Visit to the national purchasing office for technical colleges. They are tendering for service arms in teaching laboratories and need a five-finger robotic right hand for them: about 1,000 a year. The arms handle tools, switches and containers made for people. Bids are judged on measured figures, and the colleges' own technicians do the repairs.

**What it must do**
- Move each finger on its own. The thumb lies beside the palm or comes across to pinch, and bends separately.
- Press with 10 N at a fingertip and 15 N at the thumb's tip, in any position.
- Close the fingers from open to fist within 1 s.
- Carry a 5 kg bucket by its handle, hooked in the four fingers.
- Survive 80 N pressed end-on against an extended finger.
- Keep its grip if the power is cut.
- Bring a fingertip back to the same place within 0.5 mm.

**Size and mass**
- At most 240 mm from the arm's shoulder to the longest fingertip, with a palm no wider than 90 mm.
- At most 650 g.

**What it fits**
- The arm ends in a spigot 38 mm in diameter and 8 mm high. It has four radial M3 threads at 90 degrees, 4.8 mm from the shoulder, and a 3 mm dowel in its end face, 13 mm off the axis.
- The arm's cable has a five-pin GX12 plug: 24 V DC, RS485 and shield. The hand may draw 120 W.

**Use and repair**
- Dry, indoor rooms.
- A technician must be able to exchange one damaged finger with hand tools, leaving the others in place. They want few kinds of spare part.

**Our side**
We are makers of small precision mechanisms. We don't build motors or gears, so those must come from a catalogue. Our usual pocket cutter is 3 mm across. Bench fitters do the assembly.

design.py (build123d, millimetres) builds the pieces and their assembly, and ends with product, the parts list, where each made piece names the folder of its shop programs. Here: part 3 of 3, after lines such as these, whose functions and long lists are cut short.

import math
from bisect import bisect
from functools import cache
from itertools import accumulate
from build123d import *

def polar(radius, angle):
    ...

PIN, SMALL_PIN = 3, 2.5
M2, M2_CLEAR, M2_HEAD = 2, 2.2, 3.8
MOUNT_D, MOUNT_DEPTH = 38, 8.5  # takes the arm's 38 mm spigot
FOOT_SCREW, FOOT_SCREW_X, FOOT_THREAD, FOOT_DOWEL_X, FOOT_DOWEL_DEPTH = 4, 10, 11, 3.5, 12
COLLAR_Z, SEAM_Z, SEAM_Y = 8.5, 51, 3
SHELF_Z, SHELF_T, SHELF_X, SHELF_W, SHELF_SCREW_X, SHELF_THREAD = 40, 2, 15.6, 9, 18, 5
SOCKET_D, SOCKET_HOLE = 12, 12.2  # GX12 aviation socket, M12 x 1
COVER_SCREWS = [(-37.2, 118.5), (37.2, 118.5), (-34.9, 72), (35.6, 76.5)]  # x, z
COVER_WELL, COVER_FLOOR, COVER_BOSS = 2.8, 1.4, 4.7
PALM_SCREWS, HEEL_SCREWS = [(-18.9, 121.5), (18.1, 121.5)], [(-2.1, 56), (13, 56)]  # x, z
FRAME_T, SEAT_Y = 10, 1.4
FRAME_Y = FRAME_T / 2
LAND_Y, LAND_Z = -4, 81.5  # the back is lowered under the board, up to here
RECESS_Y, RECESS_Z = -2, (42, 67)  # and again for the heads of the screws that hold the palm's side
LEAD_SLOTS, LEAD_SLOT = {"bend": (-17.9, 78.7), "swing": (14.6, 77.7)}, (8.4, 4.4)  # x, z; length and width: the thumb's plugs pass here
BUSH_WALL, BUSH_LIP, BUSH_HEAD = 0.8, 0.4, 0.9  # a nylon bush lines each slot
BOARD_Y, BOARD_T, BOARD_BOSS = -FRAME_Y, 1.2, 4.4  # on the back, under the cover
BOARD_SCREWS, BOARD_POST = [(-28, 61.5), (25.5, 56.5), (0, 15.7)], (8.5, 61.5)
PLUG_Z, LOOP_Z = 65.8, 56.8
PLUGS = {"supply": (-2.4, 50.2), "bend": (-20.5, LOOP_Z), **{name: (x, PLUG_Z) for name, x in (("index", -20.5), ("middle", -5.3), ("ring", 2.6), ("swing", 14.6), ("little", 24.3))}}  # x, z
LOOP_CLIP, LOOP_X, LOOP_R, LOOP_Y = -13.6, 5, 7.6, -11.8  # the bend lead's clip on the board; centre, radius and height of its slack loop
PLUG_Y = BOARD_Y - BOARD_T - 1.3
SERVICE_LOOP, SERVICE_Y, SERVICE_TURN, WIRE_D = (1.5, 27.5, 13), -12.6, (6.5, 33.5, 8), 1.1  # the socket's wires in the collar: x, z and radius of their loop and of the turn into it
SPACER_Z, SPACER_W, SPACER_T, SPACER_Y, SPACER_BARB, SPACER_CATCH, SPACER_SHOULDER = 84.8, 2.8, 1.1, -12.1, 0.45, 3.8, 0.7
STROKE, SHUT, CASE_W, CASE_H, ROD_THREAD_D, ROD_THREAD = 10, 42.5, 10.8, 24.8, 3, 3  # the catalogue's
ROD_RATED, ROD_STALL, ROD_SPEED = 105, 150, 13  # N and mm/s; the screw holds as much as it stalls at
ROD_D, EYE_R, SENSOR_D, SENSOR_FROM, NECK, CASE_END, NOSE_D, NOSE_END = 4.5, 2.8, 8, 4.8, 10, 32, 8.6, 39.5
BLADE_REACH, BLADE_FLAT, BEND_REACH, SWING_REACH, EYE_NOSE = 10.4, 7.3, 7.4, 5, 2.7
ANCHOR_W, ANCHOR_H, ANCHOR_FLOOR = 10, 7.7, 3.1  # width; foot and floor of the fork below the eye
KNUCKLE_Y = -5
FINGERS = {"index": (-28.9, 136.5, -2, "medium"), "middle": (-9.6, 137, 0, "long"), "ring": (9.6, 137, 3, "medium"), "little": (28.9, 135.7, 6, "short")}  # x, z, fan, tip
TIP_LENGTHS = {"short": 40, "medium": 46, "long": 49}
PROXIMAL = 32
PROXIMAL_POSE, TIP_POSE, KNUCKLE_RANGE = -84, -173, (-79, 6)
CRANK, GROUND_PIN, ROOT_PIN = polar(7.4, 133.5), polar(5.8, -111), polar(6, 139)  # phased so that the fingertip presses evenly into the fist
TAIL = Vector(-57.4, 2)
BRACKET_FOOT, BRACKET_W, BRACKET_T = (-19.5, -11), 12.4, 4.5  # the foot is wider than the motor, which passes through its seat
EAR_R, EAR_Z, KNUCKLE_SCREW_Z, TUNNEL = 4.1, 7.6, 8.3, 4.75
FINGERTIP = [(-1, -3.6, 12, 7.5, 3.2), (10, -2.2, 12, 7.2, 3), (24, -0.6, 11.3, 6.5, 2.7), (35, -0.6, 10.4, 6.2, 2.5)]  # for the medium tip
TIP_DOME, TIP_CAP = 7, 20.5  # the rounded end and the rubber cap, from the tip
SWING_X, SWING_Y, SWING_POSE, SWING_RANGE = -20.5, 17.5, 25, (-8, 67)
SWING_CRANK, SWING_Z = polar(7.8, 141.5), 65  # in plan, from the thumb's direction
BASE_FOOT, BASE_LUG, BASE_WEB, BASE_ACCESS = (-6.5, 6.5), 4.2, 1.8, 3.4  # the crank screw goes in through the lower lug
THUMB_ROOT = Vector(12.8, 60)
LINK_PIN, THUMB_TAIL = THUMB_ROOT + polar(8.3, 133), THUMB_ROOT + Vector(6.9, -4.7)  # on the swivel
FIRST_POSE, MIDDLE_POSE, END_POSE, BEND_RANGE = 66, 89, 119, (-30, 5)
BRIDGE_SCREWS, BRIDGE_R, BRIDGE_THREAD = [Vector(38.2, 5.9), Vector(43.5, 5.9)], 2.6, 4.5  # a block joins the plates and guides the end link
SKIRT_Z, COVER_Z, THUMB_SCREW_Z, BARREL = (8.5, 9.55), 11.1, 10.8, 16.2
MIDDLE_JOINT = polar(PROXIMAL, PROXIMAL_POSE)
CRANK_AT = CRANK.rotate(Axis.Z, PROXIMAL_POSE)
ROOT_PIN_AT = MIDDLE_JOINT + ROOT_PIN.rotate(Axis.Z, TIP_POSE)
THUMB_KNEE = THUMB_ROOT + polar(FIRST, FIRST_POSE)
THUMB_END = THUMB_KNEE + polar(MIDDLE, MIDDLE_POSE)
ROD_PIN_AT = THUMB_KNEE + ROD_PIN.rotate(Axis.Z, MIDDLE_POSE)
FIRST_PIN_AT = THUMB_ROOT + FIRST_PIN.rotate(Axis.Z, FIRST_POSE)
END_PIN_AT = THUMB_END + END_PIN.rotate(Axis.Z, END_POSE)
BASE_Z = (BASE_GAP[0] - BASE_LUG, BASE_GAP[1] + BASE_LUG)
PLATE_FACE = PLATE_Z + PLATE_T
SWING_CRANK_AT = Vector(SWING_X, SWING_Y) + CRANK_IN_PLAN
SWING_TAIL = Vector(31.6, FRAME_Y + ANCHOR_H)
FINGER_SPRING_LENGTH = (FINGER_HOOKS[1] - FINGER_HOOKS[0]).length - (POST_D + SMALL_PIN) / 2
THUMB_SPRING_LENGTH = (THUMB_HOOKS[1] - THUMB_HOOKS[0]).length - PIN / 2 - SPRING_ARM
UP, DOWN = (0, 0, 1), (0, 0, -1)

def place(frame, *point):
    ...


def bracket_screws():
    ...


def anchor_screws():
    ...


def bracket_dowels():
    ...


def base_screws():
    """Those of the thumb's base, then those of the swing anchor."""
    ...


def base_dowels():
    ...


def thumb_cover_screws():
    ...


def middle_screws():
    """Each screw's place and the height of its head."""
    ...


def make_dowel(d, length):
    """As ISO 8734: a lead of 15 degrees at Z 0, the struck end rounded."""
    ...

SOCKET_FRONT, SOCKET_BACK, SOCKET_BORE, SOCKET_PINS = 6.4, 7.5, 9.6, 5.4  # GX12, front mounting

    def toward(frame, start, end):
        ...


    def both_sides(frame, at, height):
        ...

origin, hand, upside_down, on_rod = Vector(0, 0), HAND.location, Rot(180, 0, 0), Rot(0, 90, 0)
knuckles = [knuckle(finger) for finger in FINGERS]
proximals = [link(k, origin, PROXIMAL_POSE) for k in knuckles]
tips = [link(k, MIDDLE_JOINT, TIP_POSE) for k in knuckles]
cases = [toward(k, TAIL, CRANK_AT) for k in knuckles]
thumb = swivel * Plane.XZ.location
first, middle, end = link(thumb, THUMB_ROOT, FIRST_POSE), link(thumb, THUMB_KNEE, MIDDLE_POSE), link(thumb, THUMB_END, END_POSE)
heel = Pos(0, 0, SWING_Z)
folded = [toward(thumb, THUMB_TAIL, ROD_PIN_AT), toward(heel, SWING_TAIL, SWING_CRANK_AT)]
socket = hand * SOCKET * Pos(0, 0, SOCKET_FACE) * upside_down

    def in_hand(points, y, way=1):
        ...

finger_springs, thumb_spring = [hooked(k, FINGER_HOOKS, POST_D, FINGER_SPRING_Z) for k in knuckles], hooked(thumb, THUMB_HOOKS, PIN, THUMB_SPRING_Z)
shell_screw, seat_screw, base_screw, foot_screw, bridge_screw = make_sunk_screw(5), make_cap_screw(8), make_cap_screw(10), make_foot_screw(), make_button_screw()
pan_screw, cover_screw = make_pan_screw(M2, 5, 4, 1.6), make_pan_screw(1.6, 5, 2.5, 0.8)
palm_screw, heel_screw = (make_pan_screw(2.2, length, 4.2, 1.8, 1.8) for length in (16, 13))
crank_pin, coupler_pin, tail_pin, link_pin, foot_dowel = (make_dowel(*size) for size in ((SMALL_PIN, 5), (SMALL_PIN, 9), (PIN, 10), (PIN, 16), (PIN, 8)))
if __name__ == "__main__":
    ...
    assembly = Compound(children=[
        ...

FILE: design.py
        Pos(SWING_X, SWING_Y, sum(BASE_Z) / 2 - 10) * make_dowel(PIN, 20),  # Swing shaft-1
        *[Pos(side * FOOT_DOWEL_X, 0, MOUNT_DEPTH) * foot_dowel for side in (-1, 1)],  # Foot dowel
        *[at * foot_dowel for at in in_hand(base_dowels(), FRAME_Y + BASE_WEB - 8)],  # Base dowel
        *[at * foot_dowel for at in in_hand(bracket_dowels(), SEAT_Y - BRACKET_T + 8, -1)],  # Bracket dowel
        *[at * base_screw for at in in_hand(base_screws(), RECESS_Y, -1)],  # Base screw
        *[Pos(side * FOOT_SCREW_X, 0, MOUNT_DEPTH) * upside_down * foot_screw for side in (-1, 1)],  # Foot screw
        *[at * shell_screw for p in proximals for x, z in ((0, KNUCKLE_SCREW_Z), (PROXIMAL, EAR_Z)) for at in both_sides(p, Vector(x, 0), z)],  # Shell screw
        *[at * shell_screw for p in thumb_cover_screws() for at in both_sides(first, p, THUMB_SCREW_Z)],  # Shell screw
        *[at * shell_screw for p, z in middle_screws() for at in both_sides(middle, p, z)],  # Shell screw
        *[at * seat_screw for at in in_hand(bracket_screws(), SEAT_Y - BRACKET_T, -1) + in_hand(anchor_screws(), KNUCKLE_Y - TAIL.Y + ANCHOR_FLOOR, -1)],  # Seat screw
        *[at * bridge_screw for p in BRIDGE_SCREWS for at in both_sides(first, p, PLATE_FACE)],  # Bridge screw

        *[at * pan_screw for at in in_hand(BOARD_SCREWS, BOARD_Y - BOARD_T, -1) + [Pos(side * SHELF_SCREW_X, 0, SHELF_Z - SHELF_T) * upside_down for side in (-1, 1)]],  # Pan screw
        *[at * palm_screw for at in in_hand(PALM_SCREWS, -FRAME_Y, -1)],  # Palm screw
        *[at * heel_screw for at in in_hand(HEEL_SCREWS, RECESS_Y, -1)],  # Heel screw
        *[at * cover_screw for at in in_hand(COVER_SCREWS, SEAM_Y - COVER_FLOOR, -1)],  # Cover screw
    ])

    def way(frame, *vector):
        return list(place(frame, *vector) - place(frame, 0, 0, 0))

    def copies(name, *numbers):
        return [f"{name}-{n}" for n in numbers]

    def put(names, frame=Location(), vector=(0, 0, 1), travel=20):
        return {"put": [names] if isinstance(names, str) else names, "from": way(frame, *vector), "travel": travel}

    def hinge(name, on, moves, frame, at, turn=1, **words):
        return {"name": name, "type": "hinge", "on": on, "moves": moves, "at": list(place(frame, at)), "axis": way(frame, 0, 0, turn), **words}

    def loop(one, other, frame, at):
        return {"between": [one, other], "at": list(place(frame, at)), "axis": way(frame, 0, 0, 1)}

    def stroke(name, frame, tail, pin, shut):
        out = (pin - tail).length - shut
        return {"name": f"{name} stroke", "type": "slide", "on": f"{name} actuator", "moves": f"{name} rod", "at": list(place(frame, pin)), "axis": way(frame, (pin - tail).normalized()), "range": [-out, STROKE - out]}

    def drive(name, unit):
        """It is rated on its rod, because the crank's arm changes with the pose; it has no brake, but its screw locks itself."""
        return {"joint": f"{name} stroke", "by": unit, "rated": ROD_RATED, "peak": ROD_STALL, "speed": ROD_SPEED, "brake": True}

    def made(folder, material, finish):
        return {"folder": folder, "material": material, "finish": finish}

    def thread(d, pitch, start, end, male=True):
        return {"male": male, "d": d, "pitch": pitch, "from": list(start), "to": list(end)}

    def screw(name, d, pitch, start, length):
        return {"bought": name, "material": "stainless steel A2", "finish": "stainless steel", "threads": [thread(d, pitch, (0, 0, -start), (0, 0, -length))]}

    def pivot(d, length):
        return {"bought": f"hardened dowel pin {d:g} h6 x {length}, steel", "material": "hardened steel, 60 HRC", "finish": "ground steel"}

    def cap_screw(length):
        return {"bought": f"ISO4762 M2x{length}", "material": "alloy steel, class 12.9"}

    def spring(name, frame, length, one, other):
        return {"copy": name, "from": [one, list(place(frame, 0, 0, 0))], "to": [other, list(place(frame, 0, 0, length))]}

    def lead(body, frame, start, leaving, *points, d=2.3, finish="black rubber"):
        return {"d": d, "finish": finish, "through": [[body, list(place(frame, *start)), way(frame, *leaving)], *(["palm", list(at), list(on)] for at, on in points)]}

    def quarter(start, heading, turning, radius):
        """Middle and end of a lead's bend through 90 degrees."""
        start, heading, turning = Vector(start), Vector(heading).normalized(), Vector(turning).normalized()
        return [(start + (heading * p.Y + turning * (1 - p.X)) * radius, heading * p.X + turning * p.Y) for p in (polar(1, 45), polar(1, 90))]

    def plug(name, slant=0):
        x, z = PLUGS[name]
        return (x, PLUG_Y, z + 2), (slant, 0, -1)

    def bushed(link, bushes, frame):
        """The step that presses a bush into each side of a link."""
        return {"group": f"bushed {link}", "steps": [{"put": [link]}, put(bushes[0], frame), put(bushes[1], frame, DOWN)]}

    white, black, alloy, bronze = "white plastic", "black rubber", "aluminium 7075-T6", "phosphor bronze"
    servos = {name: f"micro linear servo actuator LASF10, motor beside the screw, eye at {eye} deg, 8 V, stroke {STROKE}, {ROD_RATED} N, {ROD_STALL} N stall, {ROD_SPEED} mm/s, self-locking lead screw, position and force sensors"
              for name, eye in (("Finger", 0), ("Bend", 0), ("Swing", 90))}
    gx12 = "GX aviation connector, 12 mm panel socket, front mounting, 5 pins, 125 V, 5 A"
    rod_thread = [thread(ROD_THREAD_D, 0.5, (0, 0, 0), (-ROD_THREAD, 0, 0), False)]
    # Thumb and fingers share one space: the controller opens the one before it runs the other through its range.
    thumb_out, fingers_out = {"thumb bend": BEND_RANGE[0], "thumb swing": SWING_RANGE[0]}, {f"{finger} knuckle": KNUCKLE_RANGE[0] for finger in FINGERS}
    bodies, joints, loops, drives, joins, order, tools, springs, stops = {"palm": []}, [], [], [], [], [], [], [], []

    # At stall a knuckle gives 0.92 N m straight, 1.11 half bent and 0.72 in the fist: 9, 11 and 10 N on the middle fingertip, and more on the shorter ones.
    # The payloads are these stall forces: the rod runs up to one, the current stops, and the screw holds it. At the rated force a fingertip moves 0.6 to 0.8 kg.
    # A spring draws each chain of pins open, against its own weight and the same way as a grip does, so that the play stays on one side.
    for n, (finger, k, p, t, case) in enumerate(zip(FINGERS, knuckles, proximals, tips, cases), 1):
        size = FINGERS[finger][3]
        shell, pad = (f"{size.title()} tip {what}-{2 if finger == 'ring' else 1}" for what in ("shell", "pad"))
        bar, unit, pins = f"Proximal link-{n}", [f"Finger actuator-{n}", f"Finger actuator rod-{n}"], [f"Knuckle axle-{n}", f"Axle-{n}"]
        screws, bracket_bushes, root_bushes = copies("Shell screw", *range(4 * n - 3, 4 * n + 1)), copies("Short bush", 2 * n - 1, 2 * n), copies("Short bush", 2 * n + 7, 2 * n + 8)
        bodies |= {f"{finger} proximal": [bar, f"Finger shell-{n}", f"Finger band-{n}", f"Crank pin-{n}", f"Finger spring-{n}", *pins, *screws],
                   f"{finger} tip": [f"Fingertip root-{n}", shell, pad, f"Root pin-{n}", *root_bushes], f"{finger} coupler": [f"Coupling link-{n}"],
                   f"{finger} actuator": unit[:1], f"{finger} rod": [unit[1], f"Rod blade-{n}"]}
        joints += [hinge(f"{finger} knuckle", "palm", f"{finger} proximal", k, origin, -1, range=KNUCKLE_RANGE, holds_by=unit, **({"after": thumb_out} if finger == "index" else {})),
                   hinge(f"{finger} middle joint", f"{finger} proximal", f"{finger} tip", k, MIDDLE_JOINT, -1),
                   hinge(f"{finger} coupler pivot", "palm", f"{finger} coupler", k, GROUND_PIN, -1),
                   hinge(f"{finger} tail", "palm", f"{finger} actuator", k, TAIL), stroke(finger, k, TAIL, CRANK_AT, SHUT + BLADE_REACH)]
        loops += [loop(f"{finger} coupler", f"{finger} tip", k, ROOT_PIN_AT), loop(f"{finger} rod", f"{finger} proximal", k, CRANK_AT)]
        drives.append(drive(finger, unit))
        springs.append(spring(f"Finger spring-{n}", finger_springs[n - 1], FINGER_SPRING_LENGTH, f"{finger} proximal", f"{finger} tip"))
        stops.append({"joint": f"{finger} knuckle", "at": KNUCKLE_RANGE[0], "between": [bar, f"Knuckle bracket-{n}"]})
        tools.append({"on": pad, "at": list(place(t, TIP_LENGTHS[size] - TIP_CAP / 2, FINGERTIP[-1][1], 0)), "payload_kg": 1})
        joins += [[pins[0], bar, "press"], [pins[1], bar, "press"], [f"Crank pin-{n}", bar, "press"], [f"Coupler pin-{n}", f"Knuckle bracket-{n}", "press"],
                  *([name, f"Knuckle bracket-{n}", "press"] for name in bracket_bushes), *([name, f"Fingertip root-{n}", "press"] for name in root_bushes),
                  [f"Root pin-{n}", f"Fingertip root-{n}", "press"], [f"Tail pin-{n}", f"Tail anchor-{n}", "press"], [f"Bracket dowel-{n}", f"Knuckle bracket-{n}", "press"],
                  [f"Finger band-{n}", f"Finger shell-{n}", "overmould"], [pad, shell, "overmould"], [shell, f"Fingertip root-{n}", "glue"],
                  [f"Rod blade-{n}", unit[1], "glue"]]  # threadlocker
        order += [{"group": f"{finger} drive", "steps": [{"put": unit}, put(f"Rod blade-{n}", case, (1, 0, 0)), put(f"Tail anchor-{n}", k, (0, -1, 0)), put(f"Tail pin-{n}", k)]},
                  {"group": f"{finger} skin", "steps": [{"put": [f"Finger shell-{n}"]}, {"put": [f"Finger band-{n}"], "in_place": "poured"}]},
                  {"group": f"{finger} fingertip", "steps": [{"put": [shell]}, {"put": [pad], "in_place": "poured"}]},
                  bushed(f"Knuckle bracket-{n}", bracket_bushes, k), bushed(f"Fingertip root-{n}", root_bushes, k),
                  # The spring goes on its post before the shell; in the fist the root pin stands clear of the shell, and the other hook is drawn into its groove.
                  {"group": finger, "steps": [{"put": [bar]}, put(f"Coupling link-{n}", toward(k, GROUND_PIN, ROOT_PIN_AT), (1, 0, 0), 40), put(f"@bushed Knuckle bracket-{n}", k, (-1, 0, 0)), put(f"Coupler pin-{n}", k),
                                              put(f"Bracket dowel-{n}", k, (0, -1, 0)), put(f"@{finger} drive", case, (-1, 0, 0), 30), put(f"Crank pin-{n}", k),
                                              put(f"Finger spring-{n}", k), put(f"@{finger} skin", p, (1, 0, 0), 55), put(pins[0], k),
                                              put(f"@bushed Fingertip root-{n}", p, (1, 0, 0)), put([pins[1], f"Root pin-{n}"], k), put(screws[::2], k), put(screws[1::2], k, (0, 0, -1)),
                                              put(f"@{finger} fingertip", t, (1, 0, 0))]},
                  {"put": [f"@{finger}"], "path": [[0, -3.3, 0], [0, -7.1, 3], way(k, 100, 0, 0)]},
                  put(copies("Seat screw", 2 * n - 1, 2 * n, 2 * n + 7, 2 * n + 8), hand, DOWN)]

    bend_unit, swing_unit = ([f"{name} actuator-1", f"{name} actuator rod-1"] for name in ("Bend", "Swing"))
    knee_bushes, end_bushes, swivel_bushes = copies("Short bush", 17, 18), copies("Short bush", 19, 20), copies("Long bush", 1, 2, 3, 4)
    bodies |= {"swivel": ["Thumb swivel-1", "Link pin-1", "Spring pin-1", "Crank screw-1", *swivel_bushes],
               "thumb first": ["Thumb palm cover-1", "Thumb back cover-1", *copies("Thumb plate", 1, 2), *copies("Thumb axle", 1, 2, 3), "Thumb tie-1", *copies("Shell screw", *range(17, 25)),
                               "Thumb bridge-1", *copies("Bridge screw", 1, 2, 3, 4), "Thumb spring-1", *knee_bushes],
               "thumb middle": ["Thumb core-1", "Thumb palm shell-1", "Thumb back shell-1", "Thumb band-1", "Knuckle axle-5", *copies("Thumb axle", 4, 5), *copies("Shell screw", *range(25, 31))],
               "thumb tip": ["Thumb end-1", "Thumb cap-1", "Crank pin-5", *end_bushes], "palm link": ["Thumb link-1"], "back link": ["Thumb link-2"], "end link": ["Thumb end link-1"],
               "bend actuator": bend_unit[:1], "bend rod": [bend_unit[1], "Bend eye-1"], "swing actuator": swing_unit[:1], "swing rod": [swing_unit[1], "Swing eye-1"]}
    joints += [hinge("thumb swing", "palm", "swivel", heel, Vector(SWING_X, SWING_Y), -1, range=SWING_RANGE, holds_by=swing_unit, after=fingers_out),
               hinge("thumb bend", "swivel", "thumb first", thumb, THUMB_ROOT, range=BEND_RANGE, holds_by=bend_unit, after=fingers_out),
               hinge("thumb middle joint", "thumb first", "thumb middle", thumb, THUMB_KNEE), hinge("thumb end joint", "thumb middle", "thumb tip", thumb, THUMB_END),
               hinge("palm link pivot", "swivel", "palm link", thumb, LINK_PIN), hinge("back link pivot", "swivel", "back link", thumb, LINK_PIN),
               hinge("end link pivot", "thumb first", "end link", thumb, FIRST_PIN_AT),
               hinge("bend tail", "swivel", "bend actuator", thumb, THUMB_TAIL), stroke("bend", thumb, THUMB_TAIL, ROD_PIN_AT, SHUT + BEND_REACH),
               hinge("swing tail", "palm", "swing actuator", heel, SWING_TAIL), stroke("swing", heel, SWING_TAIL, SWING_CRANK_AT, SHUT + SWING_REACH)]
    loops += [*(loop(body, "thumb middle", thumb, ROD_PIN_AT) for body in ("palm link", "back link", "bend rod")),
              loop("end link", "thumb tip", thumb, END_PIN_AT), loop("swing rod", "swivel", heel, SWING_CRANK_AT)]
    # At stall the cap presses with 15 N open and 20 N bent; the swing gives 0.87 to 1.17 N m, which is 1 kg across the open thumb and 1.5 kg across the half bent one.
    drives += [drive("bend", bend_unit), drive("swing", swing_unit)]
    springs.append(spring("Thumb spring-1", thumb_spring, THUMB_SPRING_LENGTH, "swivel", "thumb first"))
    tools.append({"on": "Thumb cap-1", "at": list(place(end, 15, 5, 0)), "payload_kg": 1.5})
    joins += [*([pin, "Thumb swivel-1", "press"] for pin in ("Link pin-1", "Spring pin-1", *swivel_bushes)), *([pin, "Thumb core-1", "press"] for pin in ("Knuckle axle-5", "Thumb axle-4", "Thumb axle-5")),
              *([name, plate, "press"] for name, plate in zip(knee_bushes, copies("Thumb plate", 1, 2))), *([name, "Thumb end-1", "press"] for name in end_bushes),
              *([pin, plate, "press"] for pin in copies("Thumb axle", 1, 2) for plate in copies("Thumb plate", 1, 2)),
              ["Crank pin-5", "Thumb end-1", "press"], ["Swing shaft-1", "Thumb base-1", "press"], ["Tail pin-5", "Swing anchor-1", "press"],
              ["Foot dowel-1", "Flange-1", "press"], ["Foot dowel-2", "Flange-1", "press"], *([pin, "Frame-1", "press"] for pin in copies("Base dowel", 1, 2, 3)), ["Sensor spacer-1", "Frame-1", "snap"],
              ["Thumb cap-1", "Thumb end-1", "glue"], ["Palm pad-1", "Palm shell-1", "glue"], *([bush, "Frame-1", "glue"] for bush in copies("Lead bush", 1, 2)),
              ["Bend eye-1", bend_unit[1], "glue"], ["Swing eye-1", swing_unit[1], "glue"], ["Crank screw-1", "Thumb swivel-1", "glue"]]  # threadlocker
    # Swing drive, palm shell and thumb go on the frame one by one, each on its dowels or spigots; the crank screw then couples the swing from below.
    # With the back cover and the spacer off, a finger lifts out with its actuator after four screws and one plug, and the actuator unscrews from the blade.
    front = [{"put": ["Frame-1"]}, put([*copies("Base dowel", 1, 2, 3), *copies("Lead bush", 1, 2)], hand),
             {"group": "swing drive", "steps": [{"put": swing_unit}, put("Swing eye-1", folded[1], (1, 0, 0)), put("Swing anchor-1", hand, DOWN), put("Tail pin-5", vector=DOWN)]},
             put("@swing drive", hand), put(copies("Base screw", 3, 4), hand, DOWN),
             {"group": "palm", "steps": [{"put": ["Palm shell-1"]}, put("Palm pad-1", hand)]},
             put("@palm", hand, travel=30), put([*copies("Palm screw", 1, 2), *copies("Heel screw", 1, 2)], hand, DOWN),
             {"group": "bend drive", "steps": [{"put": bend_unit}, put("Bend eye-1", folded[0], (1, 0, 0))]},
             {"group": "thumb end", "steps": [{"put": ["Thumb end-1"]}, put(end_bushes[0], thumb), put(end_bushes[1], thumb, DOWN), put("Thumb end link-1", end, (-1, -1, 0)), put("Crank pin-5", thumb)]},
             *({"group": f"plate {n}", "steps": [{"put": [f"Thumb plate-{n}"]}, put(name, thumb)]} for n, name in enumerate(knee_bushes, 1)),
             {"group": "thumb", "steps": [
                 {"put": ["Thumb swivel-1"]}, put(swivel_bushes[0]), put(swivel_bushes[1], vector=DOWN), put(swivel_bushes[2], thumb), put(swivel_bushes[3], thumb, DOWN),
                 put("Link pin-1", thumb), put("@bend drive", folded[0], (1, 0, 0)), put("Spring pin-1", thumb), put("Thumb core-1", middle, (1, 0, 0)),
                 put("Thumb link-1", thumb), put("Thumb link-2", thumb, DOWN), put("Thumb axle-5", thumb), put("@thumb end", middle, (0, 1, 0), 30), put("Knuckle axle-5", thumb),
                 put("Thumb bridge-1", first, (0, 1, 0)), put("@plate 1", thumb), put("@plate 2", thumb, DOWN),
                 put(copies("Bridge screw", 1, 3), thumb), put(copies("Bridge screw", 2, 4), thumb, DOWN), put(copies("Thumb axle", 1, 2, 4), thumb), put("Thumb spring-1", thumb),
                 put("Thumb palm shell-1", thumb), put("Thumb back shell-1", thumb, DOWN), put(copies("Shell screw", 25, 27, 29), thumb), put(copies("Shell screw", 26, 28, 30), thumb, DOWN),
                 {"put": ["Thumb band-1"], "path": [way(middle, 7, 0, 0), way(end, 45, 0, 0)]}, put("Thumb cap-1", end, (1, 0, 0), 30),
                 put("Thumb back cover-1", thumb, DOWN), put(["Thumb axle-3", "Thumb tie-1"], thumb), put(copies("Shell screw", 18, 20, 22, 24), thumb, DOWN),
                 put("Thumb palm cover-1", thumb), put(copies("Shell screw", 17, 19, 21, 23), thumb),
                 put("Thumb base-1", hand, DOWN, 30), put("Swing shaft-1", vector=DOWN, travel=25)]},
             put("@thumb", hand, travel=40), put(copies("Base screw", 1, 2), hand, DOWN), put("Crank screw-1", vector=DOWN, travel=60)]
    order += [put("Sensor spacer-1", hand, DOWN),
              put("Main board-1", hand, DOWN), put(copies("Pan screw", 1, 2, 3), hand, DOWN),
              {"group": "collar", "steps": [{"put": ["Collar-1"]}, put(["Socket shell-1", "Socket insert-1", "Socket pins-1"], socket), {"put": ["Socket nut-1"], "path": [way(socket, 0, 0, -10), [0, 0, -40]]}]},
              # The socket's wires are 100 mm long: J1 is plugged and latched in the open, with the collar held below the frame, and they curl into their loop as it slides on.
              put("@collar", vector=DOWN, travel=60), put(copies("Pan screw", 4, 5), vector=DOWN, travel=40),
              {"group": "flange", "steps": [{"put": ["Flange-1"]}, put(copies("Foot dowel", 1, 2))]},
              put("@flange", vector=DOWN), put(copies("Foot screw", 1, 2), vector=DOWN),
              put("Back cover-1", hand, DOWN, 40), put(copies("Cover screw", 1, 2, 3, 4), hand, DOWN, 30)]

    # Rails: 24 V from the GX12 socket to J1 of the main board, 2 A in a usual grip and 5 A at most: 4.4 A while all six actuators stall, until their screws lock and the current stops.
    # Behind its fuse, a FET stays shut on swapped poles, an electrolytic damps the lead, and a flat clamp holds surges to 34 V, under the converters' 38 V.
    # 8 V, 4 A from each of three converters, for two actuators of 2 A peak each: index and bend, middle and ring, swing and little; each outlet has its own 2.5 A fuse.
    # 3.3 V, 0.5 A from the 24 V by a converter of its own, for the controller and the RS485 transceiver: 15 mA listening, and 60 mA while it drives the terminated bus.
    # Each actuator holds its own driver, potentiometer and force sensor; one four-core lead brings 8 V, ground and the serial pair from J2 to J7.
    # There is no stop button: the host cuts the 24 V, and the screws hold the grip.
    def finger_lead(n, side, upper, lower, y, slant):
        """It leaves the case's side and runs down at x upper past the spacer, and at x lower past the anchors."""
        finger = list(FINGERS)[n]
        return lead(f"{finger} actuator", cases[n], (NECK + 9, 0, side * CASE_W / 2), (-1, 0, 0.3 * side),
                    ((upper, y, SPACER_Z + SPACER_W), DOWN), ((lower, y, SPACER_Z - 7), DOWN), plug(finger, slant))

    def socket_wire(k, angle, colour):
        """It rises from its pin and runs once round the socket's axis, beside the others in two layers."""
        def arc(x, z, radius, *angles):
            return [((x + p.X * (radius - aside), y, z + p.Y * (radius - aside)), (p.Y, 0, -p.X)) for p in (polar(1, a) for a in angles)]

        (x, z), pin, aside, y = PLUGS["supply"], polar(SOCKET_PINS / 2, angle), (k - 2) * 0.6 * WIRE_D, SERVICE_Y + k % 2 * WIRE_D
        start, across_plug = (pin.X, pin.Y, -SOCKET_BACK - 3.5), x + 2 * k - 5
        bend = quarter(place(socket, *start), way(socket, 0, 0, -1), UP, 5.5 - pin.X / 2)
        return lead("palm", socket, start, (0, 0, -1), *bend, *arc(*SERVICE_TURN, 90, 45, 0), *arc(*SERVICE_LOOP, *range(0, -181, -45)),
                    ((across_plug - 1.5, PLUG_Y - 1.4, z - 9), (0.5, 0.3, 1)), ((across_plug, PLUG_Y, z - 3.5), UP), d=WIRE_D, finish=f"{colour} rubber")

    inward, left, right = (0, -1, 0), (-1, 0, 0), (1, 0, 0)
    (bend_x, bend_z), swing_bend = LEAD_SLOTS["bend"], (LEAD_SLOTS["swing"][0], -0.5, SWING_Z + CASE_H - CASE_W)
    behind, loop_top = (bend_x, LAND_Y - BUSH_LIP, bend_z - 2), (LOOP_X, LOOP_Y, LOOP_Z + 2 * LOOP_R)
    cables = [finger_lead(0, 1, -19.7, -20.5, PLUG_Y, 0), finger_lead(1, 1, -2.55, -2.6, -8.1, -0.4), finger_lead(2, -1, -0.2, -0.15, -8.1, 0.4), finger_lead(3, 1, 31, 29.6, PLUG_Y, -0.7),
              # The bend lead slides in its bush. The loop behind the frame has 22 mm to give, of which the open thumb draws 15; a clip on the board keeps that from the plug.
              lead("bend actuator", folded[0], (NECK + 5, CASE_H - CASE_W / 2, 0), (-0.4, 1, 0), ((bend_x, FRAME_Y + BUSH_HEAD, bend_z - 2), inward), (behind, inward),
                   *quarter(behind, inward, (1, 0, -0.4), behind[1] - LOOP_Y), ((LOOP_X - 8, *loop_top[1:]), right), (loop_top, right), *quarter(loop_top, right, DOWN, LOOP_R),
                   *quarter((LOOP_X + LOOP_R, LOOP_Y, LOOP_Z + LOOP_R), DOWN, left, LOOP_R), ((LOOP_CLIP + 2, PLUG_Y, LOOP_Z), left), ((PLUGS["bend"][0] + 2, PLUG_Y, LOOP_Z), left)),
              lead("swing actuator", folded[1], (NECK + 7.3, CASE_W / 2, CASE_H - CASE_W), (0, 1, 0), (swing_bend, inward), *quarter(swing_bend, inward, DOWN, swing_bend[1] - PLUG_Y), plug("swing")),
              *(socket_wire(k, *wire) for k, wire in enumerate(((72, "red"), (144, "black"), (0, "blue"), (216, "yellow"), (288, "green"))))]

    def pose(fingers, bend, swing):
        return {**{f"{finger} knuckle": angle for finger, angle in zip(FINGERS, fingers)}, "thumb bend": bend, "thumb swing": swing}

    product = {
        "name": "Dexterous robotic hand",
        "yearly": 1000,
        "pieces": {
            "Flange": made("flange", "aluminium 6061-T6", "aluminium"),
            "Frame": made("frame", "aluminium 6061-T6", "aluminium"),
            "Collar": made("collar", "PC-ABS", white),
            "Back cover": made("back_cover", "PC-ABS", white),
            "Palm shell": made("palm_shell", "PC-ABS", white),
            "Palm pad": made("palm_pad", "rubber NBR", black),
            "Main board": made("main_board", "FR4", "green plastic"),
            "Sensor spacer": made("sensor_spacer", "acetal (POM)", white),
            "Lead bush": made("lead_bush", "PA6", white),
            "Tail anchor": made("tail_anchor", alloy, "aluminium"),
            "Swing anchor": made("swing_anchor", alloy, "aluminium"),
            "Knuckle bracket": made("knuckle_bracket", alloy, "dark grey anodised aluminium"),
            "Proximal link": made("proximal_link", alloy, "aluminium"),
            "Finger shell": made("finger_shell", "PC-ABS", white),
            "Finger band": made("finger_band", "TPU", black),
            "Coupling link": made("coupling_link", bronze, "nickel"),
            "Fingertip root": made("fingertip_root", alloy, "aluminium"),
            **{f"{size.title()} tip shell": made(f"{size}_tip_shell", "PC-ABS", white) for size in TIP_LENGTHS},
            **{f"{size.title()} tip pad": made(f"{size}_tip_pad", "TPU", black) for size in TIP_LENGTHS},
            "Rod blade": made("rod_blade", bronze, "nickel"),
            "Bend eye": made("bend_eye", bronze, "bronze"),
            "Swing eye": made("swing_eye", bronze, "bronze"),
            "Thumb base": made("thumb_base", alloy, "aluminium"),
            "Thumb swivel": made("thumb_swivel", alloy, "dark grey anodised aluminium"),
            "Thumb plate": made("thumb_plate", "stainless steel 304", "stainless steel"),
            "Thumb bridge": made("thumb_bridge", alloy, "dark grey anodised aluminium"),
            "Thumb link": made("thumb_link", bronze, "nickel"),
            "Thumb end link": made("thumb_end_link", bronze, "nickel"),
            "Thumb palm cover": made("thumb_palm_cover", "PC-ABS", "black plastic"),
            "Thumb back cover": made("thumb_back_cover", "PC-ABS", "black plastic"),
            "Thumb core": made("thumb_core", alloy, "aluminium"),
            "Thumb palm shell": made("thumb_palm_shell", "PC-ABS", white),
            "Thumb back shell": made("thumb_back_shell", "PC-ABS", white),
            "Thumb band": made("thumb_band", "silicone", black),
            "Thumb end": made("thumb_end", alloy, "aluminium"),
            "Thumb cap": made("thumb_cap", "rubber NBR", black),
            "Knuckle axle": made("knuckle_axle", "stainless steel 420", "stainless steel"),
            "Axle": made("axle", "stainless steel 420", "stainless steel"),
            "Thumb axle": made("thumb_axle", "stainless steel 420", "stainless steel"),
            "Short bush": made("short_bush", bronze, "bronze"),
            "Long bush": made("long_bush", bronze, "bronze"),
            "Root pin": made("root_pin", "stainless steel 420", "stainless steel"),
            "Spring pin": made("spring_pin", "stainless steel 420", "stainless steel"),
            "Thumb tie": made("thumb_tie", "stainless steel 303", "stainless steel"),
            "Crank screw": made("crank_screw", "stainless steel 420", "stainless steel"),
            "Finger spring": made("finger_spring", "spring steel", "steel"),
            "Thumb spring": made("thumb_spring", "spring steel", "steel"),
            **{f"{name} actuator": {"bought": unit, "material": "aluminium", "finish": "aluminium", "grams": 30.5} for name, unit in servos.items()},
            **{f"{name} actuator rod": {"bought": unit, "material": "stainless steel", "finish": "stainless steel", "grams": 2.5, "threads": rod_thread} for name, unit in servos.items()},
            "Socket shell": {"bought": gx12, "material": "zinc alloy, nickel plated", "finish": "nickel", "grams": 5.2, "threads": [thread(SOCKET_D, 1, (0, 0, 0), (0, 0, -SOCKET_BACK))]},
            "Socket insert": {"bought": gx12, "material": "phenolic", "finish": "black plastic", "grams": 0.6},
            "Socket pins": {"bought": gx12, "material": "brass, silver plated", "finish": "nickel", "grams": 0.4},
            "Socket nut": {"bought": "slotted ring nut M12 x 1", "material": "brass, nickel plated", "finish": "nickel", "grams": 0.8, "threads": [thread(SOCKET_D, 1, (0, 0, 0), (0, 0, 2), False)]},
            "Crank pin": pivot(SMALL_PIN, 5), "Coupler pin": pivot(SMALL_PIN, 9), "Tail pin": pivot(PIN, 10), "Link pin": pivot(PIN, 16), "Swing shaft": pivot(PIN, 20),
            **{f"{name} dowel": pivot(PIN, 8) for name in ("Foot", "Base", "Bracket")},
            "Base screw": cap_screw(10), "Seat screw": cap_screw(8),
            "Foot screw": {"bought": "ISO10642 M4x12"}, "Pan screw": {"bought": "ISO7045 M2x5"}, "Palm screw": {"bought": "TAPPING 2.2x16"}, "Heel screw": {"bought": "TAPPING 2.2x13"},
            "Shell screw": screw("countersunk screw ISO 7046 M2 x 5, cross recess", M2, 0.4, 1.1, 5),
            "Bridge screw": screw("button head socket screw M2 x 5, head 3.5 x 1.3", M2, 0.4, 0, 5),
            "Cover screw": screw("thread-forming screw for plastics 1.6 x 5, head 2.5, cross recess", 1.6, -0.6, 0, 5),
        },
        "bodies": bodies, "joins": joins, "joints": joints, "loops": loops, "drives": drives, "tools": tools, "springs": springs, "stops": stops, "cables": cables, "order": front + order,
        "show": [{"move": pose([-79] * 4, -30, -8), "seconds": 1},
                 {"move": pose([-44, -44, -40, -36], -18, 65), "seconds": 1},
                 {"move": pose([-36, -60, -70, -79], -7, 55), "seconds": 0.8},
                 {"move": pose([-79] * 4, -30, 0), "seconds": 0.8},
                 {"move": pose([-79, -79, 6, 6], -10, 20), "seconds": 0.8},
                 {"move": pose([-79, 6, 6, 6], -25, -8), "seconds": 0.8},
                 {"move": pose([0] * 4, 0, 0), "seconds": 1}],
        "stands": False, "mounted": ["Flange-1"], "part_of": "robot arm",
        "carries": [{"on": copies("Finger band", 1, 2, 3, 4), "newtons": 50, "way": [0, 0, 1]}],  # a 5 kg bucket in the hook of the fingers
        "spec": {"grams": 540, "volts": 24, "watts": 120,
                 "loads": [{"on": "Long tip pad-1", "newtons": 10, "way": way(tips[1], 0, 1, 0), "at": list(place(tips[1], 40, -0.5, 0))},
                           # 8 kg on a fingertip's end is a rating of the straight finger, which rests on its stop. Links and mounts bear it in the fist too,
                           # but there the screw holds only 17 N, and 33 N half bent: the drive is rigid, and a bent finger must not be knocked.
                           {"on": "Long tip pad-1", "newtons": 80, "way": way(tips[1], -1, 0, 0), "at": list(place(tips[1], TIP_LENGTHS["long"], sum(FINGERTIP[-1][1:3]) / 2, 0))},
                           {"on": "Thumb cap-1", "newtons": 15, "way": way(end, 0, -1, 0), "at": list(place(end, 15, 5, 0))}]},
    }
